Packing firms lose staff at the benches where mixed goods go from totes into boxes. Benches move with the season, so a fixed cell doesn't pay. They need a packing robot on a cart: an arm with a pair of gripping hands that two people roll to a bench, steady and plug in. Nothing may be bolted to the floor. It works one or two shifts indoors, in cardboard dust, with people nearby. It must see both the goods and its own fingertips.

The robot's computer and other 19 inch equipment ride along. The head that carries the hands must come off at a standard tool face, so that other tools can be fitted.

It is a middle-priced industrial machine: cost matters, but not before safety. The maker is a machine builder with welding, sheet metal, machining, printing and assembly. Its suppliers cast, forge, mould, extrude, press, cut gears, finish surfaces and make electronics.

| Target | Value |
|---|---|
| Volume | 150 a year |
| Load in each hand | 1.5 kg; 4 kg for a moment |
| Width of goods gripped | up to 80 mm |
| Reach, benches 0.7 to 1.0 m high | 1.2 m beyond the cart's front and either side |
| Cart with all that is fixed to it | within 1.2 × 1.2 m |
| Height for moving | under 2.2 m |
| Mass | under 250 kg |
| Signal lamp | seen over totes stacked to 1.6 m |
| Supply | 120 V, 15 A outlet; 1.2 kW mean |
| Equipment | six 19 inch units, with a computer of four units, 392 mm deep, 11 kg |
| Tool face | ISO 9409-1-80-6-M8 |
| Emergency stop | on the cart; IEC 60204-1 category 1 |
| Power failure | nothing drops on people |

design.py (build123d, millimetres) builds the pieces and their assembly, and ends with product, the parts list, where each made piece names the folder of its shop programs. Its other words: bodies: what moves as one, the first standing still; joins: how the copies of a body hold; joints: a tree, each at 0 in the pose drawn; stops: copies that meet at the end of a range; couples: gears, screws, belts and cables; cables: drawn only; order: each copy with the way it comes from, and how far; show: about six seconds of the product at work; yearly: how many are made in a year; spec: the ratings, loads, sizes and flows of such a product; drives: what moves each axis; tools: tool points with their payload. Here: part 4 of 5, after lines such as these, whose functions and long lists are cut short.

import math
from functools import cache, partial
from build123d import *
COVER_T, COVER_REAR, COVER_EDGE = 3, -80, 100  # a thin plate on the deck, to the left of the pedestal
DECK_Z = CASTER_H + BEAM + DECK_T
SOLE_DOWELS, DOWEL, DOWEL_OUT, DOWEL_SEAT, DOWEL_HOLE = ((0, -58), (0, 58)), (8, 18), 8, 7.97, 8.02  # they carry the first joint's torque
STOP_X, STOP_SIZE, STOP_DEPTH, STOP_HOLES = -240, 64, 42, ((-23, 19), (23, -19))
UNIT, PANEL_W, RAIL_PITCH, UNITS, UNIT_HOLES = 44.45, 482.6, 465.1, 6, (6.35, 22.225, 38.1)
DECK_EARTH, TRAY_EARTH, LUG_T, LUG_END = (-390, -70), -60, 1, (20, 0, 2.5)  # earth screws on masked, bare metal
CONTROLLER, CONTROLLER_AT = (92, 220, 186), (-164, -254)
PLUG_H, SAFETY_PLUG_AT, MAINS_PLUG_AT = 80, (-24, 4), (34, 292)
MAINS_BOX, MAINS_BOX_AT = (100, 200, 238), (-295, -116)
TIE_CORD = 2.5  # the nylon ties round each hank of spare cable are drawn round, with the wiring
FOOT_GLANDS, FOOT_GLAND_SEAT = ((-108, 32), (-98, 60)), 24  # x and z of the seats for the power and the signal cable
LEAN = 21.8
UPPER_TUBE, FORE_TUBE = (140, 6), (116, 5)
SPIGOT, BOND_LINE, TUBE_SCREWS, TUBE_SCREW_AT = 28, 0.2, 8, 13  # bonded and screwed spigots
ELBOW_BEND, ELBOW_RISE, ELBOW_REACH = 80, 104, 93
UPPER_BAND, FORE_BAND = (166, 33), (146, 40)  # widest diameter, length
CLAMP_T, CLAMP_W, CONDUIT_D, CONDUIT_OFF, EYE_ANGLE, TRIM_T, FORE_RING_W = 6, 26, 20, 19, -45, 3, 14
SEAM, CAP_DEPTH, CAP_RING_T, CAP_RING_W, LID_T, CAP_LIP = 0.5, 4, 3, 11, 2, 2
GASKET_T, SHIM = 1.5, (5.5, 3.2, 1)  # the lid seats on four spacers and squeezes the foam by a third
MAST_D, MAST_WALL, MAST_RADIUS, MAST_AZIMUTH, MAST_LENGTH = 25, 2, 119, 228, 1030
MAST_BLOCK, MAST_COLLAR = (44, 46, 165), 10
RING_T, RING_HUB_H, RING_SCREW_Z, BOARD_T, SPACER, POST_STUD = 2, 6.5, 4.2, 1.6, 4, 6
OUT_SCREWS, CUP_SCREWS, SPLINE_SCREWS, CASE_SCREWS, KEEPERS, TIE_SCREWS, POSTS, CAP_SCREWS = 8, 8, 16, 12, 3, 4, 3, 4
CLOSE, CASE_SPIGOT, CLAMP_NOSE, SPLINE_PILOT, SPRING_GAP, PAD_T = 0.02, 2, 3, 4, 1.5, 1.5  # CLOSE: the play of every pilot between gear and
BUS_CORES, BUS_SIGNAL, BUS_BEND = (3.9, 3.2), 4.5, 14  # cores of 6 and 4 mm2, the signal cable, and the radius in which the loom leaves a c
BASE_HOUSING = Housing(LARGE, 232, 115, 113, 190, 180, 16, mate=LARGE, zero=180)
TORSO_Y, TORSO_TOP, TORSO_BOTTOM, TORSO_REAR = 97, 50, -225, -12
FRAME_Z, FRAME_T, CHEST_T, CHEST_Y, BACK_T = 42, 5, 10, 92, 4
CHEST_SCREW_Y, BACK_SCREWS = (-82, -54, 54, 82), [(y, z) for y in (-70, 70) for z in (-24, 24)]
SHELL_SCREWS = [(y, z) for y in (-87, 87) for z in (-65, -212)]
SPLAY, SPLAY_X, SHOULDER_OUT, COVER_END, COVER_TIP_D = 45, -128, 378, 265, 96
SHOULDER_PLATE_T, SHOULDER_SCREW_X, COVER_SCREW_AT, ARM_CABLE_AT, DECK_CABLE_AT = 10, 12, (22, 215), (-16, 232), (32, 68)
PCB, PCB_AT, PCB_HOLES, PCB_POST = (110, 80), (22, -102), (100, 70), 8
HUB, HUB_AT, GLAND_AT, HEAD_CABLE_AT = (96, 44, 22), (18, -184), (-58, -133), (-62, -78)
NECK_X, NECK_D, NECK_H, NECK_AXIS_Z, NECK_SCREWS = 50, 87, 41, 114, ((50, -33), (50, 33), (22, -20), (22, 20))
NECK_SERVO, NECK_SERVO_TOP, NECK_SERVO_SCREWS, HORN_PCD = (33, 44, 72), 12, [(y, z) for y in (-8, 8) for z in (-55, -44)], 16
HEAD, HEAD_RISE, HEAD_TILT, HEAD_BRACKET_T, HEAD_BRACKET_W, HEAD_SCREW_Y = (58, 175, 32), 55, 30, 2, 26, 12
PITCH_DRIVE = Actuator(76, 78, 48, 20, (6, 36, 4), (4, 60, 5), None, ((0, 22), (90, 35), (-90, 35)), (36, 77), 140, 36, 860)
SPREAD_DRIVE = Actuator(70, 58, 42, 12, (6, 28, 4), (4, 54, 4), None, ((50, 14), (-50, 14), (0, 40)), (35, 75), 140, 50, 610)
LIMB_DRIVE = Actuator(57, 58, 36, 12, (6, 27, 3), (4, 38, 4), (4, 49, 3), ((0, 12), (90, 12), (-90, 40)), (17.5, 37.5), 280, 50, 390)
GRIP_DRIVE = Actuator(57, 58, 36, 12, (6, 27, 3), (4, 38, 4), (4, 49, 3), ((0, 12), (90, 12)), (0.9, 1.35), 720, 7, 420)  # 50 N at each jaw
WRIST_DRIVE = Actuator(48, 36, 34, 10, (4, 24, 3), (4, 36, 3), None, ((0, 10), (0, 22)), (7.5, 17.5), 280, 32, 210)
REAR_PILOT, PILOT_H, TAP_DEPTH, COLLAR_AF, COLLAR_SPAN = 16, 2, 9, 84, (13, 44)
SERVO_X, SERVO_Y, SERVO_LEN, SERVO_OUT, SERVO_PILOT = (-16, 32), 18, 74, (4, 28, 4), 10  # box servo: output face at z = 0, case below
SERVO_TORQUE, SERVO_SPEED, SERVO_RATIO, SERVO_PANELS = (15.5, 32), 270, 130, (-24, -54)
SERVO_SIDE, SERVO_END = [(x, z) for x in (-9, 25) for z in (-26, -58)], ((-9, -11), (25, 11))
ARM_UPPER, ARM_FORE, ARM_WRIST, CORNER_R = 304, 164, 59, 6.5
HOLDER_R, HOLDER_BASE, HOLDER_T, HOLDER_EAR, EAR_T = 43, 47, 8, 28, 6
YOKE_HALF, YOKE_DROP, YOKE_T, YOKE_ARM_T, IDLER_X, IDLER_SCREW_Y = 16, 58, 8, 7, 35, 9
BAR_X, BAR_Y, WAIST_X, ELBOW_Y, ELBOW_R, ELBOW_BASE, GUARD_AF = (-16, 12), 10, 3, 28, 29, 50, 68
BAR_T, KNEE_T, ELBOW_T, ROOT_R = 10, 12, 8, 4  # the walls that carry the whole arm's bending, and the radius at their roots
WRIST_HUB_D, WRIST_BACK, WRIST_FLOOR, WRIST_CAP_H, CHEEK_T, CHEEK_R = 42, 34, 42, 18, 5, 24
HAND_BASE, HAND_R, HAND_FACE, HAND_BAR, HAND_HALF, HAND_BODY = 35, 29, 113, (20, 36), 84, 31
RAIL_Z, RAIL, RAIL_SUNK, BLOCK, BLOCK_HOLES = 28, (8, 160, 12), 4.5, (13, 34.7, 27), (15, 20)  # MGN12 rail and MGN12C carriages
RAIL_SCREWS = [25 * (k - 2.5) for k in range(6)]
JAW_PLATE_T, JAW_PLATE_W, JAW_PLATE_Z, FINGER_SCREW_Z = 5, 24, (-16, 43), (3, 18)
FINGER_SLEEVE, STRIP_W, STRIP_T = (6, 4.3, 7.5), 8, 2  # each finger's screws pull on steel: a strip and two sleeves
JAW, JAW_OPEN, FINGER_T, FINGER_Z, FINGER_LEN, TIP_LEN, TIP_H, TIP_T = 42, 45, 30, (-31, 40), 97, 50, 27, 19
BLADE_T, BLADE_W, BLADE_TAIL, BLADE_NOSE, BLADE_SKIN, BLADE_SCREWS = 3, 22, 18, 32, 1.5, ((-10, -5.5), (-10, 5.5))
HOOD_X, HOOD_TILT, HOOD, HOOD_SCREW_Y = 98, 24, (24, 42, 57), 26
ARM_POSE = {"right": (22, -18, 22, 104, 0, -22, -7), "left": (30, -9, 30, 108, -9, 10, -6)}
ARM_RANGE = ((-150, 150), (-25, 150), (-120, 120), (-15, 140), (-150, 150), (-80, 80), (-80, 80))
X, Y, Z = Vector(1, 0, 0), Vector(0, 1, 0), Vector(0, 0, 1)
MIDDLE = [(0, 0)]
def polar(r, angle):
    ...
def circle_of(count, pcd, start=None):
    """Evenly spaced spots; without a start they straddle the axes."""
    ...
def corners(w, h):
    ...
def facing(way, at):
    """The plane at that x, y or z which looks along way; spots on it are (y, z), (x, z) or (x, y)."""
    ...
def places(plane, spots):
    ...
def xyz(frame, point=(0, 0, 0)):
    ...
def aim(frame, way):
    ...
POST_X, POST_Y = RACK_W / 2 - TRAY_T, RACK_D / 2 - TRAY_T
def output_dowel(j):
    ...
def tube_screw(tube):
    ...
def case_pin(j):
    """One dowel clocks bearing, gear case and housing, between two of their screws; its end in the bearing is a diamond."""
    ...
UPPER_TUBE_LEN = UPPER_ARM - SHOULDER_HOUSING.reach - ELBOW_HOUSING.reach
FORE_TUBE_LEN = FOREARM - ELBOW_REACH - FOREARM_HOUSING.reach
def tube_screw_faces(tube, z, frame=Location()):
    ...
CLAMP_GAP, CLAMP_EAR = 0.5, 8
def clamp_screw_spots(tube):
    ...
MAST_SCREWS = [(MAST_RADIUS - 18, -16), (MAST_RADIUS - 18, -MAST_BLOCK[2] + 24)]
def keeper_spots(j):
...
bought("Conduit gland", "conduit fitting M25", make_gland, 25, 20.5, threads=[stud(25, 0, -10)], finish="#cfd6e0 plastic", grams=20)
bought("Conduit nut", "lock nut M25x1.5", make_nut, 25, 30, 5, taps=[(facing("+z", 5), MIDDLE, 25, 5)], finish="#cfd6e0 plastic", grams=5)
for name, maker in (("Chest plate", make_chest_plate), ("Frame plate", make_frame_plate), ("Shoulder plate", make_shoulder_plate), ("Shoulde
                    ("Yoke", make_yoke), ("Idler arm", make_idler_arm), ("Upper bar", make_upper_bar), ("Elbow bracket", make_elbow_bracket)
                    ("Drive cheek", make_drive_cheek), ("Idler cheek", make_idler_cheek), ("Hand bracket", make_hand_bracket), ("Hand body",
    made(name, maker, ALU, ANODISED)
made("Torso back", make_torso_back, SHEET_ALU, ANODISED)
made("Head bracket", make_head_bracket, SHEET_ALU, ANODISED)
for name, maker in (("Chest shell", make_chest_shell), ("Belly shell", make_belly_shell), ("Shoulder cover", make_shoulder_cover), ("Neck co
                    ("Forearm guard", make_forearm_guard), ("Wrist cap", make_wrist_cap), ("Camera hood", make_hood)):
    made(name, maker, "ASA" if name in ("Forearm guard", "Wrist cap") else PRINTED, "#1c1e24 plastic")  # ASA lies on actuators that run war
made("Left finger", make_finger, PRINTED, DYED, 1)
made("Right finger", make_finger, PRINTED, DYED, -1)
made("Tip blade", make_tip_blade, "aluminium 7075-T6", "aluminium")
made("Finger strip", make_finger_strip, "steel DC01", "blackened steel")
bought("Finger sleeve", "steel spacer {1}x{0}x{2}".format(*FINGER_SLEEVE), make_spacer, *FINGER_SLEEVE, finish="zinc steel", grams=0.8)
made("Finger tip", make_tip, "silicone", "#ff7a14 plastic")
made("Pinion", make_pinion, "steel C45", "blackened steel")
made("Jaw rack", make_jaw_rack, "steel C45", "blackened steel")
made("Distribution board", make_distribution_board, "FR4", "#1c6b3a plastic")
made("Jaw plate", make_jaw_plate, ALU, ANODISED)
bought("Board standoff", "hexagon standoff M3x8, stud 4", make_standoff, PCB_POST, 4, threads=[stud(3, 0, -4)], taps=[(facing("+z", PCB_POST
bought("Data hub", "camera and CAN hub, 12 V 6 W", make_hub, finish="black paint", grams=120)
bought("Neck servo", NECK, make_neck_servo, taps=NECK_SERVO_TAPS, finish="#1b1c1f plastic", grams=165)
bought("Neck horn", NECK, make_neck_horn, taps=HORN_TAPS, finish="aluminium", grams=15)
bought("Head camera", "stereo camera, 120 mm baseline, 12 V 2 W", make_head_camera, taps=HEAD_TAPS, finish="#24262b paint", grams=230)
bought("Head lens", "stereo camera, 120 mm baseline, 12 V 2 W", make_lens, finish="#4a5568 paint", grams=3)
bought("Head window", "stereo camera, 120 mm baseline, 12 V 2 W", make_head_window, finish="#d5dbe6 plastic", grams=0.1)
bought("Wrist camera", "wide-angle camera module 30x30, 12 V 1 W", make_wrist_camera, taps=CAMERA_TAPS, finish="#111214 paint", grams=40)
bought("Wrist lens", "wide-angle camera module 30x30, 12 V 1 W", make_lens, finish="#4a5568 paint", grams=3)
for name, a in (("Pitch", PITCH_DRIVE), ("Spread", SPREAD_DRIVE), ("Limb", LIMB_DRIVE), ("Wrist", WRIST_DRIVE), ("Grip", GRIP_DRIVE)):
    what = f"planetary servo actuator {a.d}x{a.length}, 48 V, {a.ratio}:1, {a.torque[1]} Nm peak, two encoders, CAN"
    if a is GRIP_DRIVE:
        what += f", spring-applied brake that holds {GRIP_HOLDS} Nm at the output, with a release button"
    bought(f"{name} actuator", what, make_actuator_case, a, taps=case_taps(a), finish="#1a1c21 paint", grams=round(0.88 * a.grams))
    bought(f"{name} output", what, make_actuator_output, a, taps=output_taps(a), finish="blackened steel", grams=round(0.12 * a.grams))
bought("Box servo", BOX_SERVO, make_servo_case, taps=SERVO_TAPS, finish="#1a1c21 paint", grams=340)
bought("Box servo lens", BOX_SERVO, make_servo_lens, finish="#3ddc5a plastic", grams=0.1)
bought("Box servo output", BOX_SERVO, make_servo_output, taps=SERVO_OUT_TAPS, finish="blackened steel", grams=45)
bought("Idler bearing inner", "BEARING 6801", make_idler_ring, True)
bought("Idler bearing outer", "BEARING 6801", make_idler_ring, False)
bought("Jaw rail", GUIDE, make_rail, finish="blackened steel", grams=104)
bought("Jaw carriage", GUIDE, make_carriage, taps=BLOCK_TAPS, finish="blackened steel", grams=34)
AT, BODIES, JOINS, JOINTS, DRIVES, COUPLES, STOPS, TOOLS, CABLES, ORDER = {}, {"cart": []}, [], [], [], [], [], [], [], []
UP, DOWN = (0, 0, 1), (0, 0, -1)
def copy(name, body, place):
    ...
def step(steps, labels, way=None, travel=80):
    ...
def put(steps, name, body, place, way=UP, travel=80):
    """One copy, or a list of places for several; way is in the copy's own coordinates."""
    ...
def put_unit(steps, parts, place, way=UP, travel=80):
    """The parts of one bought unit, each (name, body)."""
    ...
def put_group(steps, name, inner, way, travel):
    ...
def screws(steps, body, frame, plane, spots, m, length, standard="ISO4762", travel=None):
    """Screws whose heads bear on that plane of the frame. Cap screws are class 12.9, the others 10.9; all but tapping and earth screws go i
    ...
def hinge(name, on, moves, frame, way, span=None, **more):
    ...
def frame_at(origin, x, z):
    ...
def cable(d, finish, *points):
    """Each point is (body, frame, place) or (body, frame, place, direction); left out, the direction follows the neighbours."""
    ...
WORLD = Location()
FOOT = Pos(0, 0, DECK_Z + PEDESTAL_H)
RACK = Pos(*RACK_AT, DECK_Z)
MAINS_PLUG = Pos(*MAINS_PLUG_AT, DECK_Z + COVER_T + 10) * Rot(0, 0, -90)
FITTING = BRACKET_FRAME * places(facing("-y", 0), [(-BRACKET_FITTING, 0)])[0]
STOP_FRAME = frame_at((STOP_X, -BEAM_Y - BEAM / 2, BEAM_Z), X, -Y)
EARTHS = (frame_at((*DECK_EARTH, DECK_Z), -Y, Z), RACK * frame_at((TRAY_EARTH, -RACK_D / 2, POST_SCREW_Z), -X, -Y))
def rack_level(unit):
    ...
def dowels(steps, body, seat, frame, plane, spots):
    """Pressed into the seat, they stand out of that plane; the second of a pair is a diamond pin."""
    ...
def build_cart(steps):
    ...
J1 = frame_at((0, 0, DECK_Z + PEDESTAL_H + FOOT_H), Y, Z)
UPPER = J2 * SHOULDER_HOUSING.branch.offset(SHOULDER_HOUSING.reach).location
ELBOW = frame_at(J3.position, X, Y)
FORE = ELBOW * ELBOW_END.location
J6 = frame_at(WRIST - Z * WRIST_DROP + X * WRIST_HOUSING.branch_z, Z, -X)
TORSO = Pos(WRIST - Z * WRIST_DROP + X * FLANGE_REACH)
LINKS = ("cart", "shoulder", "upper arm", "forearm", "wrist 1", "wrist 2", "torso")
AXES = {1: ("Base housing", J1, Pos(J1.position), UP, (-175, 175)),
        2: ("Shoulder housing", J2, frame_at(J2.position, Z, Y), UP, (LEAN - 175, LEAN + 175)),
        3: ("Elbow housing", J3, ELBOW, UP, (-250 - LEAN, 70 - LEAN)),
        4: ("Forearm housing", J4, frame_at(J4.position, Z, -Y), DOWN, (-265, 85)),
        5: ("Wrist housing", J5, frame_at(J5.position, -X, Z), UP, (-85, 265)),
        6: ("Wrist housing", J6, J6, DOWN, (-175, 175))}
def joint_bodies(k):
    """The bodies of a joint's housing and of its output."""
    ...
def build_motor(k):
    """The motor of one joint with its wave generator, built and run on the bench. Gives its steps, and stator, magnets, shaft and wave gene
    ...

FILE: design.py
def build_joint(steps, k):
    """Stacks one joint on the face that takes its output. Boards, brake, motor and gear come out again through the cap, by their screws."""
    name, frame, out, axis, span = AXES[k]
    h = HOUSINGS[name]
    j, (case, output), rotor = h.joint, joint_bodies(k), f"rotor {k}"
    n, clear = j.size, h.length + 10
    lift = lambda z, base=frame: base * Pos(0, 0, z)

    flanged, cased, tubed = [], [], []
    flange = put(flanged, f"Output flange {n}", output, out)
    dowel = put(flanged, "Dowel", output, out * Pos(*output_dowel(j)[0], j.flange_t - DOWEL[1]), DOWN, 20)
    seal = put(flanged, f"Output seal {n}", output, lift(j.z_bearing - j.seal[2], out), UP, 40)
    put_group(steps, f"J{k} flange", flanged, aim(frame, UP), 40)
    step(steps, [copy(f"Roller inner ring {n}", output, out), copy(f"Roller outer ring {n}", case, frame)], aim(frame, UP))
    screws(steps, output, out, facing("+z", j.z_carrier - j.out[0] - 0.5), circle_of(OUT_SCREWS, j.out_pcd), *j.out, travel=60)
    gear_case = put(cased, f"Gear case {n}", case, frame)
    x, y = case_pin(j)[0]  # the pin is pressed in with its lands along the bolt circle
    pin = put(cased, f"Case dowel {j.pin[0]}", case, frame * Pos(x, y, (j.z_carrier + j.z_web - j.pin[1]) / 2) * Rot(0, 0, math.degrees(math.atan2(y, x))), DOWN, 20)
    put_group(steps, f"J{k} gear case", cased, aim(frame, UP), 30)
    screws(steps, case, frame, keeper_seat(j), keeper_spots(j), *j.keeper, travel=j.cup_len)

    # The two splines are meshed in plain view; then the motor is pushed home while its free rotor is turned, and only then the brake goes on
    cup = put(steps, f"Flexspline {n}", output, out)
    clamp = put(tubed, f"Flexspline clamp {n}", output, out)
    tube = put(tubed, f"Cable tube {n}", output, out, UP, 30)
    mouth = put(tubed, f"Cable bush {j.tube[1]}", output, lift(j.z_cup - CLAMP_NOSE, out) * Rot(180, 0, 0), UP, 10)
    put_group(steps, f"J{k} cable tube", tubed, aim(frame, UP), j.cup_len + 10)
    screws(steps, output, out, facing("+z", j.z_clamp + j.clamp_t), circle_of(CUP_SCREWS, j.cup_pcd), *j.cup, travel=j.cup_len + 25)
    put(steps, f"Circular spline {n}", case, frame, UP, clear)
    screws(steps, case, frame, facing("+z", j.z_bulkhead), circle_of(SPLINE_SCREWS, j.spline_pcd), *j.spline)
    motor, stator, magnets, shaft, wave = build_motor(k)
    put_group(steps, f"J{k} motor", motor, aim(frame, UP), clear)
    screws(steps, case, frame, facing("+z", j.z_brake), circle_of(TIE_SCREWS, j.post_pcd), *j.tie)
    brake = put_unit(steps, [(f"Brake body {n}", case), (f"Brake disc {n}", rotor)], frame, UP, 40)
    screws(steps, case, frame, facing("+z", j.z_brake + j.brake_t - 3.2), circle_of(3, j.brake_pcd, 0), 3, j.brake_screw)
    motor_ring = put(steps, f"Motor encoder ring {n}", rotor, lift(j.z_motor_ring), UP, 20)

    posts_at = circle_of(POSTS, j.post_pcd)
    put(steps, f"Encoder board {n}", case, lift(j.z_heads), UP, 20)
    put(steps, f"Output encoder ring {n}", output, lift(j.z_output_ring, out), UP, 20)
    put(steps, "Set screw M3x4", output, lift(j.z_output_ring, out) * places(facing("+x", (j.ring_seat - CLOSE) / 2 + 4), [(0, RING_SCREW_Z)])[0], UP, 8)
    bush = put(steps, f"Cable bush {j.tube[1]}", output, lift(j.z_tube_end, out), UP, 10)
    put(steps, "Board spacer", case, [frame * Pos(x, y, j.z_heads + BOARD_T) for x, y in posts_at], UP, 20)
    board = put(steps, f"Drive board {n}", case, lift(j.z_drive), UP, 20)
    screws(steps, case, frame, facing("+z", j.z_drive + BOARD_T), posts_at, 3, 12)
    housing = put(steps, name, case, frame, UP, clear)
    screws(steps, case, frame, facing("+z", j.z_web_top), circle_of(CASE_SCREWS, j.case_pcd, 0), *j.case, travel=clear)
    floor = h.length - CAP_DEPTH
    lid = floor + SHIM[2]
    if name in GAP_PADS:  # it sticks to the block
        JOINS.append([put(steps, GAP_PADS[name][0], case, lift(SPREADER_TOP[j]), UP, 20), board, "glue"])
    put(steps, f"Cap gasket {n}", case, lift(floor), UP, 20)
    put(steps, "Spacer ring", case, [frame * Pos(x, y, floor) for x, y in circle_of(CAP_SCREWS, j.cap_pcd)], UP, 20)
    for part, z in (("Lid", lid), ("Cap ring", lid + LID_T)):
        put(steps, f"{part} {n}", case, lift(z), UP, 20)
    screws(steps, case, frame, facing("+z", lid + LID_T + CAP_RING_T), circle_of(CAP_SCREWS, j.cap_pcd), 3, 12, "ISO10642")

    JOINS.append([motor_ring, shaft, "glue"])
    JOINS.extend([[a, b, "press"] for a, b in ((dowel, flange), (seal, flange), (pin, gear_case), (tube, clamp), (bush, tube), (mouth, tube), (brake[1], shaft))])
    hinge(f"J{k}", LINKS[k - 1], LINKS[k], frame, axis, span)
    hinge(rotor, case, rotor, frame, axis)
    COUPLES.append({"follows": rotor, "drive": f"J{k}", "ratio": j.ratio if k < 3 else -j.ratio, "between": [wave, cup], "unit": True})
    DRIVES.append({"joint": f"J{k}", "by": [stator, magnets], "rated": j.torque[1], "peak": j.torque[2], "speed": j.speed, "brake": True})
    for angle, radius, start, d, row in leads_of(j):
        turned, bend = frame * Rot(0, 0, angle), lead_bend(d)
        for y in row:
            cable(d, "black rubber", (case, turned, (radius, y, start), UP), (case, turned, (radius, y, j.z_drive), UP), (case, turned, (radius - bend, y, j.z_drive + bend), (-1, 0, 0)))
    return housing


def tube_screws(steps, body, frame, tube, z):
    for face in tube_screw_faces(tube, z):
        screws(steps, body, frame, face, MIDDLE, tube_screw(tube), 12, "ISO10642")


def conduit_clamp(steps, name, body, frame, tube):
    eye = put(steps, f"{name} clamp eye", body, frame, (1, 0, 0), 80)
    back = put(steps, f"{name} clamp back", body, frame * Rot(0, 0, 180), (1, 0, 0), 80)
    screws(steps, body, frame * Rot(0, 0, 180), facing("+x", CLAMP_EAR), clamp_screw_spots(tube), 2.9, 16, "TAPPING")
    JOINS.extend([half, f"{name} tube-1", "clamp"] for half in (back, eye))


UPPER_CLAMPS = [UPPER * Rot(0, 0, -20) * Pos(0, 0, z) for z in (UPPER_BAND[1], UPPER_TUBE_LEN - CLAMP_W)]
FORE_CLAMP = FORE * Rot(0, 0, -90 - EYE_ANGLE) * Pos(0, 0, FORE_TUBE_LEN - CLAMP_W)
MAST = Rot(0, 0, MAST_AZIMUTH) * Pos(0, 0, J1.position.Z + BASE_HOUSING.length)
MAST_FOOT = MAST * Pos(MAST_RADIUS, 0, 5 - MAST_BLOCK[2])
MAST_TOP = MAST_FOOT * Pos(0, 0, MAST_LENGTH - 8)


def build_large_arm(steps):
    base = build_joint(steps, 1)
    shoulder = build_joint(steps, 2)
    tube = put(steps, "Upper arm tube", "upper arm", UPPER)
    tube_screws(steps, "upper arm", UPPER, UPPER_TUBE, TUBE_SCREW_AT)
    band = put(steps, "Upper arm band", "upper arm", UPPER, UP, UPPER_TUBE_LEN + 10)

    outer, bend = [], []
    put(outer, "Tool flange", "torso", J6)
    wrist = [build_joint(outer, k) for k in (6, 5, 4)][-1]
    elbow = put(bend, "Elbow", "forearm", ELBOW)
    fore = put(bend, "Forearm tube", "forearm", FORE)
    tube_screws(bend, "forearm", FORE, FORE_TUBE, TUBE_SCREW_AT)
    fore_band = put(bend, "Forearm band", "forearm", FORE, UP, FORE_TUBE_LEN + 10)
    ring = put(bend, "Forearm ring", "forearm", FORE * Pos(0, 0, FORE_BAND[1]), UP, FORE_TUBE_LEN)
    put_group(outer, "elbow and tube", bend, aim(FORE, DOWN), 60)
    tube_screws(outer, "forearm", FORE, FORE_TUBE, FORE_TUBE_LEN - TUBE_SCREW_AT)
    third = build_joint(outer, 3)
    put_group(steps, "forearm and wrist", outer, aim(UPPER, UP), 80)
    tube_screws(steps, "upper arm", UPPER, UPPER_TUBE, UPPER_TUBE_LEN - TUBE_SCREW_AT)
    JOINS.extend([[a, b, "glue"] for a, b in ((tube, shoulder), (tube, third), (fore, elbow), (fore, wrist), (band, tube), (fore_band, fore), (ring, fore))])  # epoxy
    for frame in UPPER_CLAMPS:
        conduit_clamp(steps, "Upper arm", "upper arm", frame, UPPER_TUBE)
    conduit_clamp(steps, "Forearm", "forearm", FORE_CLAMP, FORE_TUBE)

    bracket = put(steps, "Mast bracket", "shoulder", MAST, UP, MAST_BLOCK[2] + 10)
    mast = put(steps, "Mast", "shoulder", MAST_FOOT, UP, MAST_BLOCK[2] + 10)
    screws(steps, "shoulder", MAST, facing("-y", -6), MAST_SCREWS, 2.9, 16, "TAPPING", 70)
    adapter = put(steps, "Lamp adapter", "shoulder", MAST_TOP)
    lamp = [copy(name, "shoulder", MAST_TOP * Pos(0, 0, z)) for name, z in (("Lamp stem", 30), ("Lamp base", 77), ("Lamp lens", 135))]
    step(steps, lamp, UP, 40)
    JOINS.extend([[bracket, base, "clamp"], [bracket, mast, "clamp"], [adapter, mast, "glue"], [lamp[0], adapter, "glue"]])


SIDES = {"right": -1, "left": 1}


def arm_frames(side):
    """The shoulder's axis, and the frame of each link of one small arm as posed."""
    s, q = SIDES[side], ARM_POSE[side]
    axis = TORSO * (Rot(0, 0, 0) if s > 0 else Rot(180, 0, 0)) * LEFT_SHOULDER.location
    frames = [Pos(xyz(axis, (0, 0, SHOULDER_OUT))) * Rot(0, 0, -s * SPLAY)]
    for move in (Rot(0, q[0], 0), Rot(s * q[1], 0, 0), Rot(0, 0, s * q[2]), Pos(0, 0, -ARM_UPPER) * Rot(0, 90 - q[3], 0), Rot(q[4], 0, 0),
                 Pos(ARM_FORE, 0, 0) * Rot(0, 0, q[5]), Pos(ARM_WRIST, 0, 0) * Rot(0, q[6], 0)):
        frames.append(frames[-1] * move)
    return axis, frames


def arm_bodies(side):
    return ["torso", *(f"{side} {name}" for name in ("shoulder", "yoke", "upper arm", "forearm", "wrist", "knuckle", "hand"))]


def actuator_frames(side):
    """Where each bought drive of one arm lies, by its axis; 8 is the gripper's."""
    s, (axis, f) = SIDES[side], arm_frames(side)
    return {1: axis * Pos(0, 0, SHOULDER_FACE) * Rot(0, 0, -90 * s), 2: f[1] * frame_at((HOLDER_EAR, 0, 0), Z, -X), 3: f[3] * Pos(0, 0, -YOKE_DROP),
            4: f[3] * frame_at((0, ELBOW_Y, -ARM_UPPER), -X, -Y), 5: f[4] * frame_at((ELBOW_BASE, 0, 0), Y, X), 6: f[6] * Pos(0, 0, -WRIST_FLOOR) * Rot(180, 0, 0),
            7: f[6] * frame_at((ARM_WRIST, SERVO_Y, 0), Z, -Y), 8: f[7] * frame_at((HAND_BASE, 0, 0), Y, X)}

def build_small_arm(side):
    s, (axis, f), b, at, steps = SIDES[side], arm_frames(side), arm_bodies(side), actuator_frames(side), []
    ways = (None, (0, 1, 0), (s, 0, 0), (0, 0, s), (0, -1, 0), (1, 0, 0), UP, (0, 1, 0))

    def drive(into, k, name, a, output_frame, way=UP):
        """Fits a bought drive with its output clocked to the next link, and lists its axis."""
        servo = a is None
        case = copy("Box servo" if servo else f"{name} actuator", b[k] if servo else b[k - 1], at[k])
        output = copy("Box servo output" if servo else f"{name} output", b[k - 1] if servo else b[k] if k < 8 else f"{side} pinion", output_frame)
        lens = [copy("Box servo lens", b[k], at[k] * places(facing("-y", 1.5 - SERVO_Y), [(sum(SERVO_X) / 2, SERVO_PANELS[0])])[0])] if servo else []
        step(into, [case, output, *lens], aim(at[k], way), 30)
        if k < 8:
            low, high = ARM_RANGE[k - 1]
            hinge(f"{side} A{k}", b[k - 1], b[k], f[k], ways[k], (low - ARM_POSE[side][k - 1], high - ARM_POSE[side][k - 1]))
        rated, peak = SERVO_TORQUE if servo else a.torque
        DRIVES.append({"joint": f"{side} A{k}" if k < 8 else f"{side} grip", "by": [case, output], "rated": rated, "peak": peak, "speed": SERVO_SPEED if servo else a.speed,
                       **({"brake": True} if a is GRIP_DRIVE else {})})

    def rear_screws(into, k, a, t, length, standard="ISO4762"):
        screws(into, b[k - 1], at[k], facing("-z", -t), bolts(a.rear), a.rear[2], length, standard)

    def output_screws(body, frame, a, t, length, standard="ISO4762", travel=None):
        screws(steps, body, frame, facing("+z", a.length + t), bolts(a.out), a.out[2], length, standard, travel=travel)

    def idler(into, frame, inner_body, outer_body):
        return put_unit(into, [("Idler bearing inner", inner_body), ("Idler bearing outer", outer_body)], frame, DOWN, 15)

    put(steps, "Shoulder plate", "torso", axis * Pos(0, 0, SHOULDER_FACE))
    step(steps, [copy("Shoulder cover", "torso", TORSO * Rot(90 - 90 * s, 0, 0))], aim(axis, UP), 120)
    out = f[1] * frame_at((0, -s * (HOLDER_BASE + PITCH_DRIVE.length), 0), X, Y * s)
    drive(steps, 1, "Pitch", PITCH_DRIVE, out)
    rear_screws(steps, 1, PITCH_DRIVE, SHOULDER_PLATE_T, 16)
    holder = put(steps, "Shoulder holder", b[1], f[1] * Rot(90 + 90 * s, 0, 0), (0, -1, 0), 30)
    output_screws(b[1], out, PITCH_DRIVE, HOLDER_T - 2, 12)
    out = f[2] * frame_at((HOLDER_EAR, 0, 0), Y, -X)
    drive(steps, 2, "Spread", SPREAD_DRIVE, out)
    rear_screws(steps, 2, SPREAD_DRIVE, EAR_T, 12, "ISO10642")

    yoke, arm = [], []
    put(yoke, "Yoke", b[2], f[2])
    drive(yoke, 3, None, None, f[2] * Pos(0, 0, -YOKE_DROP), DOWN)
    screws(yoke, b[2], f[2], facing("+z", YOKE_T - YOKE_DROP), bolts(SERVO_OUT), 4, 16)
    put_group(steps, f"{side} yoke", yoke, aim(f[2], (-1, 0, 0)), 90)
    output_screws(b[2], out, SPREAD_DRIVE, YOKE_ARM_T, 14)
    idler_arm = put(arm, "Idler arm", b[2], f[2])
    rings = idler(arm, f[2] * facing("+x", IDLER_X).location, b[1], b[2])
    JOINS.extend([[rings[0], holder, "press"], [rings[1], idler_arm, "press"]])
    put_group(steps, f"{side} idler arm", arm, aim(f[2], (1, 0, 0)), 20)
    screws(steps, b[2], f[2], facing("+x", IDLER_X + YOKE_ARM_T), IDLER_SCREWS, 4, 14)

    put(steps, "Upper bar", b[3], f[3], (0, 1, 0), 60)
    screws(steps, b[3], f[3], facing("+y", SERVO_Y + BAR_T), ROLL_SCREWS, 4, 16)
    out = f[4] * frame_at((0, ELBOW_Y, 0), X, -Y)
    drive(steps, 4, "Limb", LIMB_DRIVE, out)
    rear_screws(steps, 4, LIMB_DRIVE, BAR_T, 16)
    fore = []
    put(fore, "Elbow bracket", b[4], f[4])
    roll = f[5] * frame_at((ELBOW_BASE, 0, 0), Y, X)
    drive(fore, 5, "Limb", LIMB_DRIVE, roll)
    rear_screws(fore, 5, LIMB_DRIVE, ELBOW_T, 14)
    put(fore, "Forearm guard", b[4], at[5], UP, 70)
    screws(fore, b[4], at[5], facing("+z", LIMB_DRIVE.length + 1), bolts(LIMB_DRIVE.front), 3, 8, "ISO7380")
    put_group(steps, f"{side} forearm", fore, aim(f[4], (0, -1, 0)), 80)
    output_screws(b[4], out, LIMB_DRIVE, ELBOW_T, 16, "ISO10642")

    wrist = f[5] * Pos(ARM_FORE, 0, 0)
    put(steps, "Wrist bracket", b[5], wrist, (1, 0, 0), 30)
    output_screws(b[5], roll, LIMB_DRIVE, -FORE_FACE - WRIST_BACK - WRIST_SUNK + 2, 16, travel=45)
    drive(steps, 6, None, None, wrist * Pos(0, 0, -WRIST_FLOOR) * Rot(180, 0, 0), DOWN)
    screws(steps, b[5], wrist, facing("-z", -WRIST_FLOOR - EAR_T), bolts(SERVO_OUT), 4, 12)
    put(steps, "Wrist cap", b[6], at[6], DOWN, 20)
    screws(steps, b[6], at[6], facing("-z", -SERVO_LEN - 4), SERVO_END, 3, 10, travel=30)
    put(steps, "Drive cheek", b[6], f[6], (0, 1, 0), 20)
    screws(steps, b[6], f[6], facing("+y", SERVO_Y + CHEEK_T), CHEEK_SCREWS, 4, 12)
    out = f[7] * frame_at((0, SERVO_Y, 0), X, -Y)
    drive(steps, 7, "Wrist", WRIST_DRIVE, out)
    rear_screws(steps, 7, WRIST_DRIVE, CHEEK_T, 10)

    hand, cheek = [], []
    bracket = put(hand, "Hand bracket", b[7], f[7])
    drive(hand, 8, "Grip", GRIP_DRIVE, pinion_frame := at[8] * Rot(0, 0, 90))
    rear_screws(hand, 8, GRIP_DRIVE, EAR_T, 12)
    put_group(steps, f"{side} hand", hand, aim(f[7], (0, -1, 0)), 70)
    output_screws(b[7], out, WRIST_DRIVE, CHEEK_T, 10, "ISO10642")
    idler_cheek = put(cheek, "Idler cheek", b[6], f[6])
    rings = idler(cheek, f[7] * facing("-y", IDLER_Y).location, b[7], b[6])
    JOINS.extend([[rings[0], bracket, "press"], [rings[1], idler_cheek, "press"]])
    put_group(steps, f"{side} idler cheek", cheek, aim(f[6], (0, -1, 0)), 20)
    screws(steps, b[6], f[6], facing("-y", IDLER_Y), CHEEK_SCREWS, 4, 12)
    build_gripper(steps, side, f[7], pinion_frame)
    return steps


JAW_RANGE, PER_DEGREE = (JAW - JAW_OPEN, JAW), math.radians(PITCH_R)


def build_gripper(steps, side, frame, drive_frame):
    hand, forward, a = f"{side} hand", (1, 0, 0), GRIP_DRIVE
    pinion = put(steps, "Pinion", f"{side} pinion", drive_frame * Pos(0, 0, a.length), UP, 20)
    screws(steps, f"{side} pinion", drive_frame, facing("+z", a.length + PINION_FLANGE_T), bolts(a.out), 3, 10, travel=45)
    body = put(steps, "Hand body", hand, frame, forward, 50)
    screws(steps, hand, frame, facing("+x", HAND_REAR + 10), bolts(a.front), 3, 16, travel=40)
    rail = frame * Pos(HAND_FACE, 0, RAIL_Z)
    jaws = {s: f"{side} jaw {k}" for k, s in ((1, 1), (2, -1))}
    blocks = {s: copy("Jaw carriage", jaw, rail * Pos(0, s * (JAW + BLOCK_Y), 0)) for s, jaw in jaws.items()}
    step(steps, [copy("Jaw rail", hand, rail), *blocks.values()], aim(frame, forward), 20)
    for spots in (RAIL_SCREWS[1:-1], RAIL_SCREWS[::5]):
        screws(steps, hand, rail, facing("+x", RAIL[0] - RAIL_SUNK), [(y, 0) for y in spots], 3, 8)
    steps[-1]["aside"] = {block: [round(-30 * s * v, 3) for v in aim(frame, (0, 1, 0))] for s, block in blocks.items()}  # the carriages slide off the end screws
    hinge(f"{side} grip", hand, f"{side} pinion", frame, forward, [math.trunc(10 * v / PER_DEGREE) / 10 for v in JAW_RANGE])
    fingers = []
    for s, jaw in jaws.items():
        root, turned, slide, built, tipped = frame * Pos(FINGER_X, s * JAW, 0), Rot(90 - 90 * s, 0, 0), [], [], []
        plate, end = root * Pos(0, s * BLOCK_Y, 0), root * Pos(FINGER_LEN, 0, TIP_Z) * turned
        rack = put(slide, "Jaw rack", jaw, frame * Pos(FINGER_X + RACK_X, 0, 0) * turned)
        put(slide, "Spacer ring", jaw, [plate * p for p in places(facing("+x", -SHIM[2]), rack_screws(s))], UP, 10)
        put(slide, "Jaw plate", jaw, plate, forward, 20)
        screws(slide, jaw, plate, facing("+x", JAW_PLATE_T), rack_screws(s), 3, 12)
        put_group(steps, f"{jaw} slide", slide, aim(frame, forward), 30)
        screws(steps, jaw, plate, facing("+x", JAW_PLATE_T), BLOCK_SCREWS, 3, 8, "ISO10642")
        put(built, "Left finger" if s > 0 else "Right finger", jaw, root)
        blade, tip = (put(tipped, name, jaw, end, forward, 50) for name in ("Tip blade", "Finger tip"))
        put_group(built, f"{jaw} tip", tipped, aim(frame, forward), 30)
        screws(built, jaw, end, facing("+y", BLADE_SKIN + BLADE_GRIP), BLADE_SCREWS, 3, 10, travel=30)
        put(built, "Finger sleeve", jaw, [plate * p for p in places(facing("+x", JAW_PLATE_T), FINGER_SCREWS)], DOWN, 15)
        put_group(steps, f"{jaw} finger", built, aim(frame, forward), 30)
        put(steps, "Finger strip", jaw, plate * Pos(FINGER_WEB, 0, 0), forward, 65)
        screws(steps, jaw, plate, facing("+x", FINGER_WEB + STRIP_T), FINGER_SCREWS, 4, 14, travel=65)
        JOINS.append([tip, blade, "overmould"])
        JOINTS.append({"name": jaw, "type": "slide", "on": hand, "moves": jaw, "at": xyz(rail), "axis": aim(frame, (0, -s, 0)), "range": list(JAW_RANGE)})
        COUPLES.append({"follows": jaw, "drive": f"{side} grip", "ratio": PER_DEGREE, "between": [rack, pinion]})
        STOPS.append({"joint": jaw, "at": JAW_RANGE[0], "between": [blocks[s], body]})
        fingers.append(tip)
    STOPS.extend({"joint": jaw, "at": JAW, "between": fingers} for jaw in jaws.values())
    hood, held = frame * Pos(HOOD_X, 0, HAND_BAR[1]), []
    put(held, "Camera hood", hand, hood)
    camera = hood * CAMERA_FRAME
    step(held, [copy("Wrist camera", hand, camera), copy("Wrist lens", hand, camera * facing("+x", 28).location)], aim(camera, forward), 40)
    screws(held, hand, camera, facing("-x", -3), CAMERA_TAPS[0][1], 2.5, 8)
    put_group(steps, f"{side} camera", held, aim(frame, UP), 20)
    screws(steps, hand, hood, facing("+z", HOOD_FOOT_T), [(0, y) for _, y in HOOD_SCREWS], 3, 10)
    TOOLS.append({"on": body, "at": xyz(frame, (FINGER_X + FINGER_LEN + TIP_LEN / 2, 0, TIP_Z)), "payload_kg": 1.5})  # 4 kg for a moment


NECK_AXIS = TORSO * Pos(NECK_X, 0, NECK_AXIS_Z)
HEAD_FRAME = NECK_AXIS * Rot(0, HEAD_TILT, 0)
CAMERA = HEAD_FRAME * Pos(0, 0, HEAD_RISE + HEAD[2] / 2)
PCB_FRAME = TORSO * facing("+x", PCB_POST).location * Pos(*PCB_AT, 0)
HUB_FRAME = TORSO * facing("+x", 0).location * Pos(*HUB_AT, 0)


def grommets(steps, hole, plate, plane, spots):
    JOINS.extend([ring, plate, "snap"] for ring in put(steps, f"Grommet {hole}", "torso", [TORSO * p for p in places(plane, spots)], DOWN, 15))


def build_torso(steps):
    torso, top = [], FRAME_Z + FRAME_T
    faces = lambda z: (facing("+z", z), facing("-z", -z))
    dowels(torso, "torso", put(torso, "Chest plate", "torso", TORSO), TORSO, facing("-x", 0), TOOL_PIN)
    roof = put(torso, "Frame plate", "torso", TORSO * Pos(0, 0, FRAME_Z))
    floor = put(torso, "Frame plate", "torso", TORSO * Pos(0, 0, -top), DOWN)
    grommets(torso, 26, floor, facing("-z", -FRAME_Z), both_sides([DECK_CABLE_AT]))
    for face in faces(top):
        screws(torso, "torso", TORSO, face, CHEST_SCREWS, 5, 14)
    for side in SIDES:
        put_group(torso, f"{side} arm", build_small_arm(side), aim(arm_frames(side)[0], UP), 140)
    for face, cover in zip(faces(top), faces(TORSO_TOP)):
        screws(torso, "torso", TORSO, face, both_sides(SHOULDER_SCREWS), 5, 14)
        screws(torso, "torso", TORSO, cover, both_sides([splayed(*COVER_SCREW_AT)]), 3, 8, "ISO7380")
    grommets(torso, 14, roof, facing("-z", TORSO_TOP), both_sides([splayed(*ARM_CABLE_AT)]))
    back = []
    sheet = put(back, "Torso back", "torso", TORSO)
    put(back, "Board standoff", "torso", [TORSO * p for p in places(facing("+x", 0), PCB_SCREWS)], UP, 15)
    put(back, "Distribution board", "torso", PCB_FRAME, UP, 15)
    screws(back, "torso", PCB_FRAME, facing("+z", BOARD_T), corners(*PCB_HOLES), 3, 6)
    put(back, "Data hub", "torso", HUB_FRAME, UP, 15)
    screws(back, "torso", TORSO, facing("+x", 2), HUB_SCREWS, 3, 6)
    put(back, "Conduit gland", "torso", TORSO * places(facing("-x", -BACK_T), [GLAND_AT])[0], UP, 20)
    put(back, "Conduit nut", "torso", TORSO * places(facing("+x", 0), [GLAND_AT])[0], UP, 20)
    grommets(back, 8, sheet, facing("+x", -BACK_T), [HEAD_CABLE_AT])
    put_group(torso, "torso back", back, [-1, 0, 0], 40)
    screws(torso, "torso", TORSO, facing("-x", -BACK_T), BACK_SCREWS, 4, 10, "ISO7380")

    put_group(steps, "torso and arms", torso, [1, 0, 0], 60)
    screws(steps, "torso", TORSO, facing("+x", CHEST_T), TOOL_SCREWS, 8, 22)
    put(steps, "Belly shell", "torso", TORSO, (1, 0, 0), 120)
    screws(steps, "torso", TORSO, facing("-x", -BACK_T), SHELL_SCREWS, 2.9, 13, "TAPPING")
    put(steps, "Chest shell", "torso", TORSO, (1, 0, 0), 120)
    grommets(steps, 14, roof, facing("-z", TORSO_TOP), [(NECK_X - 6, 0)])
    put(steps, "Neck collar", "torso", TORSO * Pos(NECK_X, 0, TORSO_TOP), UP, 20)
    screws(steps, "torso", TORSO, facing("+z", TORSO_TOP + 8), NECK_SCREWS, 4, 16, travel=60)
    servo = [copy("Neck servo", "torso", NECK_AXIS), copy("Neck horn", "head", HEAD_FRAME)]
    step(steps, servo, UP, 50)
    screws(steps, "torso", NECK_AXIS, facing("+x", NECK_SERVO[0] / 2 + 6), NECK_SERVO_SCREWS, 2.5, 10, travel=40)
    head = []
    put(head, "Head bracket", "head", HEAD_FRAME)
    window = copy("Head window", "head", CAMERA * places(facing("+x", HEAD[0] / 2 - 3), [(HEAD_WINDOW_Y, 0)])[0])
    step(head, [copy("Head camera", "head", CAMERA), window, *(copy("Head lens", "head", CAMERA * p) for p in places(facing("+x", HEAD[0] / 2 - 7), [(y, 0) for y in LENS_Y]))], aim(CAMERA, UP), 20)
    screws(head, "head", HEAD_FRAME, facing("-z", HEAD_RISE - HEAD_BRACKET_T), HEAD_TAPS[0][1], 4, 8)
    put_group(steps, "head", head, aim(HEAD_FRAME, UP), 40)
    for plane, spots, *_ in HORN_TAPS:
        screws(steps, "head", HEAD_FRAME, plane.offset(HEAD_BRACKET_T), spots, 2.5, 6)
    hinge("neck", "torso", "head", NECK_AXIS, (0, 1, 0), (-20 - HEAD_TILT, 60 - HEAD_TILT))
    DRIVES.append({"joint": "neck", "by": servo, "rated": 1, "peak": 4, "speed": 180})


build_cart(ORDER)
build_large_arm(ORDER)
build_torso(ORDER)


# ---------------------------------------------------------------- cables
LEAD, PALE, EARTH, RED, SIGNAL = "black rubber", "#cdd7e8 plastic", "#7fb02a plastic", "#b81c38 plastic", "#eceff4 plastic"
EAST, WEST, NORTH, SOUTH = (1, 0, 0), (-1, 0, 0), (0, 1, 0), (0, -1, 0)
TORSO_FEED, ARM_LEAD = 7.5, 5  # two cores of 4 mm2; two of 1.5 mm2 and a CAN pair


def on(body, frame, *points):
    """Points of one body; each is (x, y, z) or (x, y, z, direction)."""
    return [(body, frame, p[:3], *p[3:]) for p in points]


def backward(points):
    return [(*p[:3], tuple(-v for v in p[3])) if len(p) > 3 else p for p in points[::-1]]


def tie(frame, d, strands):
    """A tie round the frame's z, pulled tight on strands of that diameter at those (x, y)."""
    r = max(math.hypot(*spot) for spot in strands) + (d + TIE_CORD) / 2
    cable(TIE_CORD, SIGNAL, *on("cart", frame, *[(*polar(r, angle), 0, (*polar(1, angle + 90), 0)) for angle in range(0, 361, 60)]))


def hank(frame, d, straight, radii, rise, ties=(), waist=None):
    """Spare cable wound about the frame's z, from +x round by +y: one turn for each radius. It is tied at those angles, or drawn in to a waist and tied there."""
    points, middle, half = [], (max(radii) + min(radii)) / 2, (len(radii) - 1) / 2
    for turn, r in enumerate(radii):
        for angle in range(0, 360, 45):
            x, y = polar(r, angle)
            for end in {90: (1, 0, -1), 270: (-1, 0, 1)}.get(angle, (math.copysign(1, x),))[:3 if straight else 1]:
                points.append((x + end * straight / 2, math.copysign(waist, y) if waist and not end else y, rise * (turn + angle / 360), (*polar(1, angle + 90), 0)))
    if waist:
        tie(frame * Pos(0, 0, rise * len(radii) / 2) * Rot(0, 90, 0), d, [(rise * half, waist)])
    for angle in ties:
        x, y = polar(middle, angle)
        place = frame * Pos(x + math.copysign(straight / 2, x), y, rise * (half + angle / 360)) * Rot(0, 0, angle) * Rot(90, 0, 0)
        tie(place, d, [(r - middle, rise * (turn - half)) for turn, r in enumerate(radii)])
    return on("cart", frame, *points)


LOOM_TWIST = {1: 90, 2: -LEAN, 3: -90 - LEAN, 4: 90, 5: 90, 6: 0}  # from the bend before each joint to the bend behind it, as posed


def loom(core):
    """The strands of the bus, as (diameter, finish, u, v): plus and minus side by side, and the signal cable on them."""
    return (core, RED, -core / 2, core / 2), (core, LEAD, -core / 2, -core / 2), (BUS_SIGNAL, SIGNAL, BUS_SIGNAL / 2, 0)


def through_joint(k, u=0, v=0):
    """One strand, up a joint's cable tube to the drive board."""
    name, frame, *_ = AXES[k]
    j, (case, output) = HOUSINGS[name].joint, joint_bodies(k)
    twisted = lambda share, z: on(output, frame * Rot(0, 0, share * LOOM_TWIST[k]), (u, v, z, UP))
    return twisted(1, j.z_bearing) + twisted(0.5, j.z_stator) + on(case, frame, (u, v, j.z_socket - BUS_BEND, UP), (-BUS_BEND, v, j.z_socket + u, WEST), (socket_x(j)[0], v, j.z_socket + u, WEST))


def into_branch(k, u, v):
    """One strand, from a joint's drive board down beside the motor and out along the branch."""
    name, frame, *_ = AXES[k]
    h, bend = HOUSINGS[name], BUS_BEND + 2
    j, outlet = h.joint, socket_x(h.joint)[1]
    gap = outlet + BUS_BEND
    return on(joint_bodies(k)[0], frame, (outlet, -v, j.z_socket + u, EAST), (gap + u, -v, j.z_socket - BUS_BEND, DOWN), (gap + u, -v, h.branch_z + bend, DOWN), (gap + bend, -v, h.branch_z + u, EAST))


def foot_gland(k, y=0):
    """The mouth of the power gland (0) or the signal gland (1), looking in."""
    x, z = FOOT_GLANDS[k]
    return on("cart", FOOT, (x - 22, y, z, EAST))


def wire_large_arm():
    """The bus: 48 V, EtherCAT and safe torque off, from board to board"""
    for d, finish, u, v in loom(BUS_CORES[0]):
        gland = int(finish == SIGNAL)
        z = FOOT_GLANDS[gland][1]
        cable(d, finish, *foot_gland(gland, -v), *on("cart", FOOT, (-u - 30, -v, z, EAST), (-u, -v, z + 30, UP)), *through_joint(1, u, v))
        cable(d, finish, *into_branch(1, u, v), *through_joint(2, u, v))
    for d, finish, u, v in loom(BUS_CORES[1]):
        bend = on("forearm", ELBOW, (ELBOW_BEND, -v, -ELBOW_RISE - u, WEST), (-u, -v, ELBOW_BEND - ELBOW_RISE, UP))
        cable(d, finish, *into_branch(2, u, v), *backward(into_branch(3, u, -v)))
        cable(d, finish, *into_branch(4, u, v), *bend, *through_joint(3, u, v))
        for k in (4, 5):
            cable(d, finish, *into_branch(k + 1, u, v), *through_joint(k, u, v))
    tool = on("torso", TORSO, (CHEST_T + 4, 0, 0, EAST), (36, 0, -16), (36, 40, -22), (*DECK_CABLE_AT, -FRAME_Z - 8, DOWN), (32, 54, -70)) + backward(terminal("tool"))
    cable(3, LEAD, *backward(through_joint(6)), *tool)


def eye(body, frame, tube):
    x, y = polar(tube[0] / 2 + CONDUIT_OFF, EYE_ANGLE)
    return on(body, frame, (x, y, -2, UP), (x, y, CLAMP_W + 2, UP))


def box_socket(at, size, spot):
    return "cart", WORLD, (at[0] + spot[0], at[1] + spot[1], DECK_Z + size[2] + 10), UP


def rack_socket(unit, x, z=UNIT / 2):
    return "cart", RACK, (x, POST_Y - RACK_UNITS[unit][3] + 3, rack_level(unit) + z), SOUTH


def wire_cart():
    world = partial(on, "cart", WORLD)
    mains = {name: box_socket(MAINS_BOX_AT, MAINS_BOX, spot) for name, spot in MAINS_SOCKETS.items()}
    control = {name: box_socket(CONTROLLER_AT, CONTROLLER, spot) for name, spot in CONTROLLER_SOCKETS.items()}
    to = lambda socket: backward([socket])
    gland = (-BACK_T - 22, *GLAND_AT)
    # The conduit is fast only at its two fittings. It slides in all three eyes, so that elbow and wrist draw on the bight beside the pedestal
    cable(CONDUIT_D, PALE, *on("cart", FITTING, (0, 0, 22, UP)), *world((-185, -16, 392), (-120, 26, 404), (-68, 62, 414), (0, 118, 424), (80, 165, 464)),
          *on("shoulder", WORLD, (110, 200, 560), (114, 214, 660)), *on("upper arm", WORLD, (110, 222, 755), (80, 250, 838)), *eye("upper arm", UPPER_CLAMPS[0], UPPER_TUBE),
          *on("upper arm", WORLD, (-66, 236, 1120)), *eye("upper arm", UPPER_CLAMPS[1], UPPER_TUBE), *on("upper arm", WORLD, (-118, 222, 1412)),
          *on("forearm", WORLD, (-30, 140, 1400), (60, 70, 1322)), *eye("forearm", FORE_CLAMP, FORE_TUBE), *on("forearm", WORLD, (256, 16, 1262)),
          *on("wrist 2", WORLD, (252, 22, 1180), (296, 82, 1120)), *on("torso", TORSO, (*gland, EAST)))
    fx, fy, fz = xyz(FITTING)
    cable(TORSO_FEED, LEAD, mains["48 V out"], *world((-248, -98, 452), (fx, fy - 30, 444), (fx, fy - 48, 412, DOWN), (fx, fy - 20, fz + 3, NORTH), (fx, fy + 20, fz + 3, NORTH)))  # 48 V into the conduit
    cable(5, LEAD, *world((fx, fy + 20, fz - 4, SOUTH), (fx, fy - 12, fz - 4, SOUTH), (fx, fy - 30, fz - 22, DOWN), (fx, fy - 16, fz - 47), (-210, -40, 286)), *to(rack_socket(0, 125, 62)))  # the torso's data, to the computer

    plug = control["arm"][2]
    coil = hank(frame_at((-106, -243, 284), -Y, X), 10, 0, (110, 101, 92), 11, (45, 225))
    cable(10, LEAD, *backward(foot_gland(0)), *world((-176, -30, 526), (-184, -118, 484), (-166, -228, 452), (-128, -316, 408), (-108, -346, 340)), *coil[:21],
          *world((-80, -146, 372), (-104, -128, 440), (-136, -140, 492), (-170, -162, 486), (*plug[:2], plug[2] + PLUG_H, DOWN)))
    cable(BUS_SIGNAL, SIGNAL, *backward(foot_gland(1)), *world((-178, -24, 540), (-192, -100, 502), (-184, -186, 472), (-152, -236, 420)), *to(control["signal"]))
    spare = hank(frame_at((-258, -428, 254), (0.62, 0.37, 0.69), (0.51, -0.86, 0)), 5, 110, (50, 38, 52, 28, 47, 33), 5.5, (45, 135))
    cable(5, RED, *on("cart", STOP_FRAME, (-STOP_SIZE / 2, 0, STOP_DEPTH / 2, WEST)), *world((-310, -482, 150)), *backward(spare[2:-6]),
          *world((-212, -390, 384), (-186, -346, 428), (-180, -296, 424), (CONTROLLER_AT[0] + SAFETY_PLUG_AT[0], CONTROLLER_AT[1] + SAFETY_PLUG_AT[1] - 14, DECK_Z + CONTROLLER[2] + 24, DOWN)))
    cable(5, LEAD, control["safety"], *world((-206, -204, 416), (-246, -168, 446)), *to(mains["safety"]))  # the safety relay's two channels to the contactors, and their mirror contacts back
    cord = hank(frame_at((-26, 262, DECK_Z + COVER_T + 4), Y, Z), 8, 180, (46, 38, 44, 34), 8.5, waist=4.5)
    cable(8, LEAD, *on("cart", MAINS_PLUG, (0, 0, 0, WEST)), *world((26, 366, DECK_Z + 8)), *cord[:-1],
          *world((-14, 416, 224), (-58, 460, 276), (-72, 466, 360), (-70, 420, 415), (-72, 300, 405), (-110, 190, 385), (-220, 60, 440), (-262, -10, 452)), *to(mains["cord"]))
    cable(6, LEAD, mains["supply"], *world((-334, -60, 452), (-334, 60, 432), (-322, 160, 396)), *to(rack_socket(1, 15)))  # 120 V to the 48 V supply
    cable(TORSO_FEED, LEAD, rack_socket(1, 45), *world((-290, 150, 398), (-296, 50, 428), (-312, -14, 448)), *to(mains["48 V in"]))  # 48 V back to the contactors
    cable(5, LEAD, mains["switch"], *world((-345, -110, 452), (-372, 20, 440), (-378, 180, 436)), *to(rack_socket(2, -45)))
    cable(6, LEAD, mains["computer"], *world((-348, -190, 446), (-380, -160, 410), (-400, -60, 300), (-430, -5, 232)), *to(rack_socket(0, -100, 35)))
    cable(7, LEAD, mains["controller"], *world((-256, -206, 446), (-200, -226, 420), (-160, -212, 398)), *to(control["mains"]))
    cable(5, LEAD, control["network"], *world((-146, -140, 410), (-170, -40, 450), (-196, 80, 446), (-200, 220, 438)), *to(rack_socket(2, 135)))  # Ethernet to the controller
    cable(5, LEAD, rack_socket(2, 105), *world((-232, 200, 432), (-240, 70, 396), (-252, 8, 340), (-290, 6, 250)), *to(rack_socket(0, 20, 35)))  # Ethernet to the computer
    cable(4, SIGNAL, rack_socket(2, -15), *world((-380, 200, 446), (-490, 100, 424), (-500, 10, 412), (-330, -250, 420), (-232, -372, 386), (-214, -392, 340)))  # Ethernet to the site
    case = lambda y, z: world((MAINS_BOX_AT[0] - MAINS_BOX[0] / 2, y, DECK_Z + z, EAST))
    cable(3.5, EARTH, *on("cart", EARTHS[0], (*LUG_END, EAST)), *world((-382, -122, DECK_Z + 14)), *case(-140, 30))  # protective earth of the cart
    cable(3.5, EARTH, *on("cart", EARTHS[1], (*LUG_END, EAST)), *world((-436, 42, DECK_Z + 12), (-420, -20, DECK_Z + 10)), *case(-110, 44))  # and of the rack
    # The lamp's lead hangs in a loop that is long enough to wind half round the foot, either way
    cable(5, LEAD, *on("shoulder", MAST_TOP, (0, 0, 89, DOWN)), *on("shoulder", MAST_FOOT, (0, 0, -6, DOWN), (-4, -6, -70)), *world((-112, -72, 560), (-128, -96, 500), (-84, -100, 462), (-40, -86, 390), (-34, -120, 323),
          (-56, -172, 310), (-64, -222, 356), (-92, -270, 416), (-128, -302, 418)), *to(control["lamp"]))
#            where each lead lands on the distribution board
TERMINALS = {"supply": (-36, -26), "right": (-35, 26), "left": (36.5, 26), "neck": (-16, 26), "tool": (19.5, 26), "hub": (2.5, 26)}


def terminal(name):
    return on("torso", PCB_FRAME, (*TERMINALS[name], BOARD_T, UP))


def hub_socket(k):
    return on("torso", HUB_FRAME, (18 * k - 36, 8, HUB[2] - 3, UP))


def wire_torso():
    torso = partial(on, "torso", TORSO)
    inlet = lambda y, z: torso((-BACK_T - 20, GLAND_AT[0] + y, GLAND_AT[1] + z, EAST), (6, GLAND_AT[0] + y, GLAND_AT[1] + z, EAST))
    cable(TORSO_FEED, LEAD, *inlet(2, 3), *torso((40, -56, -136), (51, -37, -139), (38, -15, -136)), *backward(terminal("supply")))
    cable(5, LEAD, *inlet(-2, -4), *torso((38, -42, -158)), *backward(hub_socket(0)))
    cable(4, LEAD, *terminal("hub"), *torso((36, 24, -84), (42, 21, -150)), *backward(hub_socket(2)))
    cable(3, LEAD, *torso((NECK_X - 6, 0, NECK_AXIS_Z + NECK_SERVO_TOP - NECK_SERVO[2], DOWN), (NECK_X - 6, 0, 20, DOWN), (38, -40, -14), (32, -62, -FRAME_Z - 8, DOWN), (36, -24, -70)), *backward(terminal("neck")))
    cable(3.5, LEAD, *on("head", CAMERA, (-HEAD[0] / 2 - 8, 0, 0, WEST), (-54, -8, -20), (-22, -16, -44)), *torso((-4, -38, 108), (-26, -62, 56), (-32, -76, -30), (-26, -68, -68), (-BACK_T, *HEAD_CABLE_AT, EAST),
                                                                                                     (6, *HEAD_CABLE_AT, EAST), (44, -50, -104), (48, -10, -160)), *backward(hub_socket(1)))

def wire_small_arm(side):
    """One lead carries 48 V and CAN from actuator to actuator; the camera's coaxial lead runs beside it."""
    s, (_, f), b, at = SIDES[side], arm_frames(side), arm_bodies(side), actuator_frames(side)
    link = lambda k, *points: on(b[k], f[k], *points)
    torso = lambda *points: on("torso", TORSO, *[(x, s * y, z, *way) for x, y, z, *way in points])
    to = backward

    def socket(k, a, index):
        angle, z = a.sockets[index]
        return on(b[k - 1], at[k], (*polar(socket_depth(a), angle), z, (*polar(1, angle), 0)))

    def into_torso(shift):
        x, y = splayed(ARM_CABLE_AT[0] + shift, ARM_CABLE_AT[1])
        return torso((x, y, TORSO_TOP + 2, DOWN), (x, y, FRAME_Z - 6, DOWN), (30 + shift, 125, 0), (DECK_CABLE_AT[0] + 2 * shift, DECK_CABLE_AT[1] + 5, -FRAME_Z - 2, DOWN))

    rear = lambda k, wall: on(b[k - 1], at[k], (0, 0, -PILOT_H, DOWN), (0, 0, -wall, DOWN))
    roll = [link(3, (SERVO_X[0] + 3, 0, z - YOKE_DROP, WEST)) for z in SERVO_SOCKETS]
    cap = -SERVO_LEN - WRIST_CAP_H
    cable(ARM_LEAD, LEAD, *socket(1, PITCH_DRIVE, 0), *torso((*splayed(0, SHOULDER_FACE + 22), 52, UP), (*splayed(-6, SHOULDER_FACE + 2), 72)), *into_torso(2), *torso((34, 68 if s > 0 else 40, -68)), *to(terminal(side)))
    cable(ARM_LEAD, LEAD, *socket(1, PITCH_DRIVE, 2 if s > 0 else 1), *link(0, (-58, -s * 82, -8), (-82, -s * 66, -8)),
          *link(1, (-84, -s * 42, -20), (-72, -s * 30, 12), (-48, -s * 24, 40), (-26, -s * 12, 50)), *to(socket(2, SPREAD_DRIVE, 2)))  # its bight hangs behind the shoulder
    cable(ARM_LEAD, LEAD, *socket(2, SPREAD_DRIVE, 0 if s > 0 else 1), *link(1, (0, s * 38, 30), (-36, s * 38, 14)), *link(2, (-52, s * 18, -30), (-48, s * 6, -76)), *to(roll[0]))
    cable(ARM_LEAD, LEAD, *roll[1], *link(3, (-33, 2, -128), (-46, 8, -215), (-46, 14, -282)), *to(socket(4, LIMB_DRIVE, 0)))
    cable(ARM_LEAD, LEAD, *rear(4, BAR_T), *link(4, (16, 60, 0), (46, 60, 0), (62, 38, 0, SOUTH)), *to(socket(5, LIMB_DRIVE, 0)))
    cable(ARM_LEAD, LEAD, *socket(5, LIMB_DRIVE, 2), *link(4, (91, 0, -40, DOWN), (107, 9, -62)), *link(5, (125, 34, -46), (114, 45, -9), (127, 34, 17)), *link(6, (-23, 8, 13), (SERVO_X[0] + 3, 0, -WRIST_FLOOR - SERVO_SOCKETS[1], EAST)))
    cable(ARM_LEAD, LEAD, *on(b[6], at[6], (1, 0, cap + 12, DOWN), (1, 0, cap, DOWN)), *link(6, (6, 14, 66), (18, 39, 51), (50, 44, 16)), *to(rear(7, CHEEK_T)))
    cable(ARM_LEAD, LEAD, *on(b[6], at[6], (SERVO_X[1] - 12, 0, -SERVO_LEN - 11, EAST), (SERVO_X[1] + 2, 0, -SERVO_LEN - 11, EAST)), *link(6, (56, 14, 47), (69, 44, 51)),
          *link(7, (38, 46, 52), (51, 16, 49)), *to(socket(8, GRIP_DRIVE, 1)))  # its bight is drawn out as the hand pitches down
    camera = f[7] * Pos(HOOD_X, 0, HAND_BAR[1]) * CAMERA_FRAME
    cable(3, LEAD, *on(b[7], camera, (0, 0, 0, WEST), (-5, 0, 0, WEST)), *link(7, (66, 22, 58), (50, 44, 18)), *link(6, (44, 56, -16), (-10, 52, -18)), *link(4, (95, 46, -20), (30, 48, -24)),
          *link(3, (-10, 54, -280), (-4, 30, -200), (-14, 38, -120)), *link(2, (-54, 0, -52)), *link(1, (-58, -s * 20, -8)), *link(0, (-60, -s * 100, 20), (-36, -s * 136, 62)),
          *into_torso(-3), *torso((46, 66, -100), (48, 50 if s > 0 else 0, -150)), *to(hub_socket(4 if s > 0 else 3)))


wire_large_arm()
wire_cart()
wire_torso()
for side in SIDES:
    wire_small_arm(side)


def both_arms(**moves):
    return {f"{side} {axis}": value for side in SIDES for axis, value in moves.items()}


def large_arm(*angles):
    return {f"J{k + 1}": angle for k, angle in enumerate(angles)}


SHOW = [{"move": {**large_arm(-20, 28, -6, -8, 14, 0), **both_arms(A1=-32, A2=22, A3=-12, A4=-34, A5=20, A6=8, A7=38), "neck": 14}, "seconds": 1.5},
        {"move": both_arms(grip=220), "seconds": 0.6},
        {"move": {**large_arm(6, 6, -22, 16, 0, 8), **both_arms(A1=-40, A2=30, A3=0, A4=-12, A5=0, A6=0, A7=10), "neck": -14}, "seconds": 1.2},
        {"move": {**large_arm(36, 24, -6, -8, -16, -4), **both_arms(A1=-36, A2=20, A3=-8, A4=-38, A5=-25, A6=-12, A7=42), "neck": 12}, "seconds": 1.3},
        {"move": both_arms(grip=0), "seconds": 0.5},
        {"move": {**large_arm(0, 0, 0, 0, 0, 0), **both_arms(A1=0, A2=0, A3=0, A4=0, A5=0, A6=0, A7=0), "neck": 0}, "seconds": 1.3}]


def copies(name):
    shape = MAKERS[name]()
    return [place * shape for place in AT[name]]


if __name__ == "__main__":
    assembly = Compound(children=[
        *copies("Side beam"),  # Side beam
        *copies("Cross tube"),  # Cross tube
        *copies("Weld nut"),  # Weld nut
        *copies("Beam cap"),  # Beam cap
        *copies("Caster stem"),  # Caster stem
        *copies("Caster body"),  # Caster body
        *copies("Caster thumbwheel"),  # Caster thumbwheel
        *copies("Caster pad"),  # Caster pad
        *copies("Caster wheel"),  # Caster wheel
        *copies("Deck"),  # Deck
        *copies("Deck cover"),  # Deck cover
        *copies("Button screw M6x16"),  # Button screw M6x16
        *copies("Button screw M6x20"),  # Button screw M6x20
        *copies("Sunk screw M6x16"),  # Sunk screw M6x16
        *copies("Stop box"),  # Stop box
        *copies("Stop keypad"),  # Stop keypad
        *copies("Stop selector"),  # Stop selector
        *copies("Cap screw M4x12"),  # Cap screw M4x12
        *copies("Stop button"),  # Stop button
        *copies("Rack tray"),  # Rack tray
        *copies("Clinch nut"),  # Clinch nut
        *copies("Earth lug"),  # Earth lug
        *copies("Button screw M5x8"),  # Button screw M5x8
        *copies("Button screw M5x6"),  # Button screw M5x6
        *copies("Rack post"),  # Rack post
        *copies("Computer"),  # Computer
        *copies("Rack supply"),  # Rack supply
        *copies("Network switch"),  # Network switch
        *copies("Mains box"),  # Mains box
        *copies("Conduit bracket"),  # Conduit bracket
        *copies("Arm controller"),  # Arm controller
        *copies("Arm plug"),  # Arm plug
        *copies("Safety plug"),  # Safety plug
        *copies("Conduit gland"),  # Conduit gland
        *copies("Conduit nut"),  # Conduit nut
        *copies("Dowel"),  # Dowel
        *copies("Diamond pin"),  # Diamond pin
        *copies("Pedestal sole"),  # Pedestal sole
        *copies("Pedestal tube"),  # Pedestal tube
        *copies("Pedestal seat"),  # Pedestal seat
        *copies("Washer M8"),  # Washer M8
        *copies("Cap screw M8x20"),  # Cap screw M8x20
        *copies("Mains plug"),  # Mains plug
        *copies("Foot"),  # Foot
        *copies("Cap screw M10x45"),  # Cap screw M10x45
        *copies("Foot gland"),  # Foot gland
        *copies("Button screw M4x6"),  # Button screw M4x6
        *copies("Output flange 40"),  # Output flange 40
        *copies("Output seal 40"),  # Output seal 40
        *copies("Roller inner ring 40"),  # Roller inner ring 40
        *copies("Roller outer ring 40"),  # Roller outer ring 40
        *copies("Cap screw M10x40"),  # Cap screw M10x40
        *copies("Gear case 40"),  # Gear case 40
        *copies("Case dowel 6"),  # Case dowel 6
        *copies("Cap screw M4x10"),  # Cap screw M4x10
        *copies("Flexspline 40"),  # Flexspline 40
        *copies("Flexspline clamp 40"),  # Flexspline clamp 40
        *copies("Cable tube 40"),  # Cable tube 40
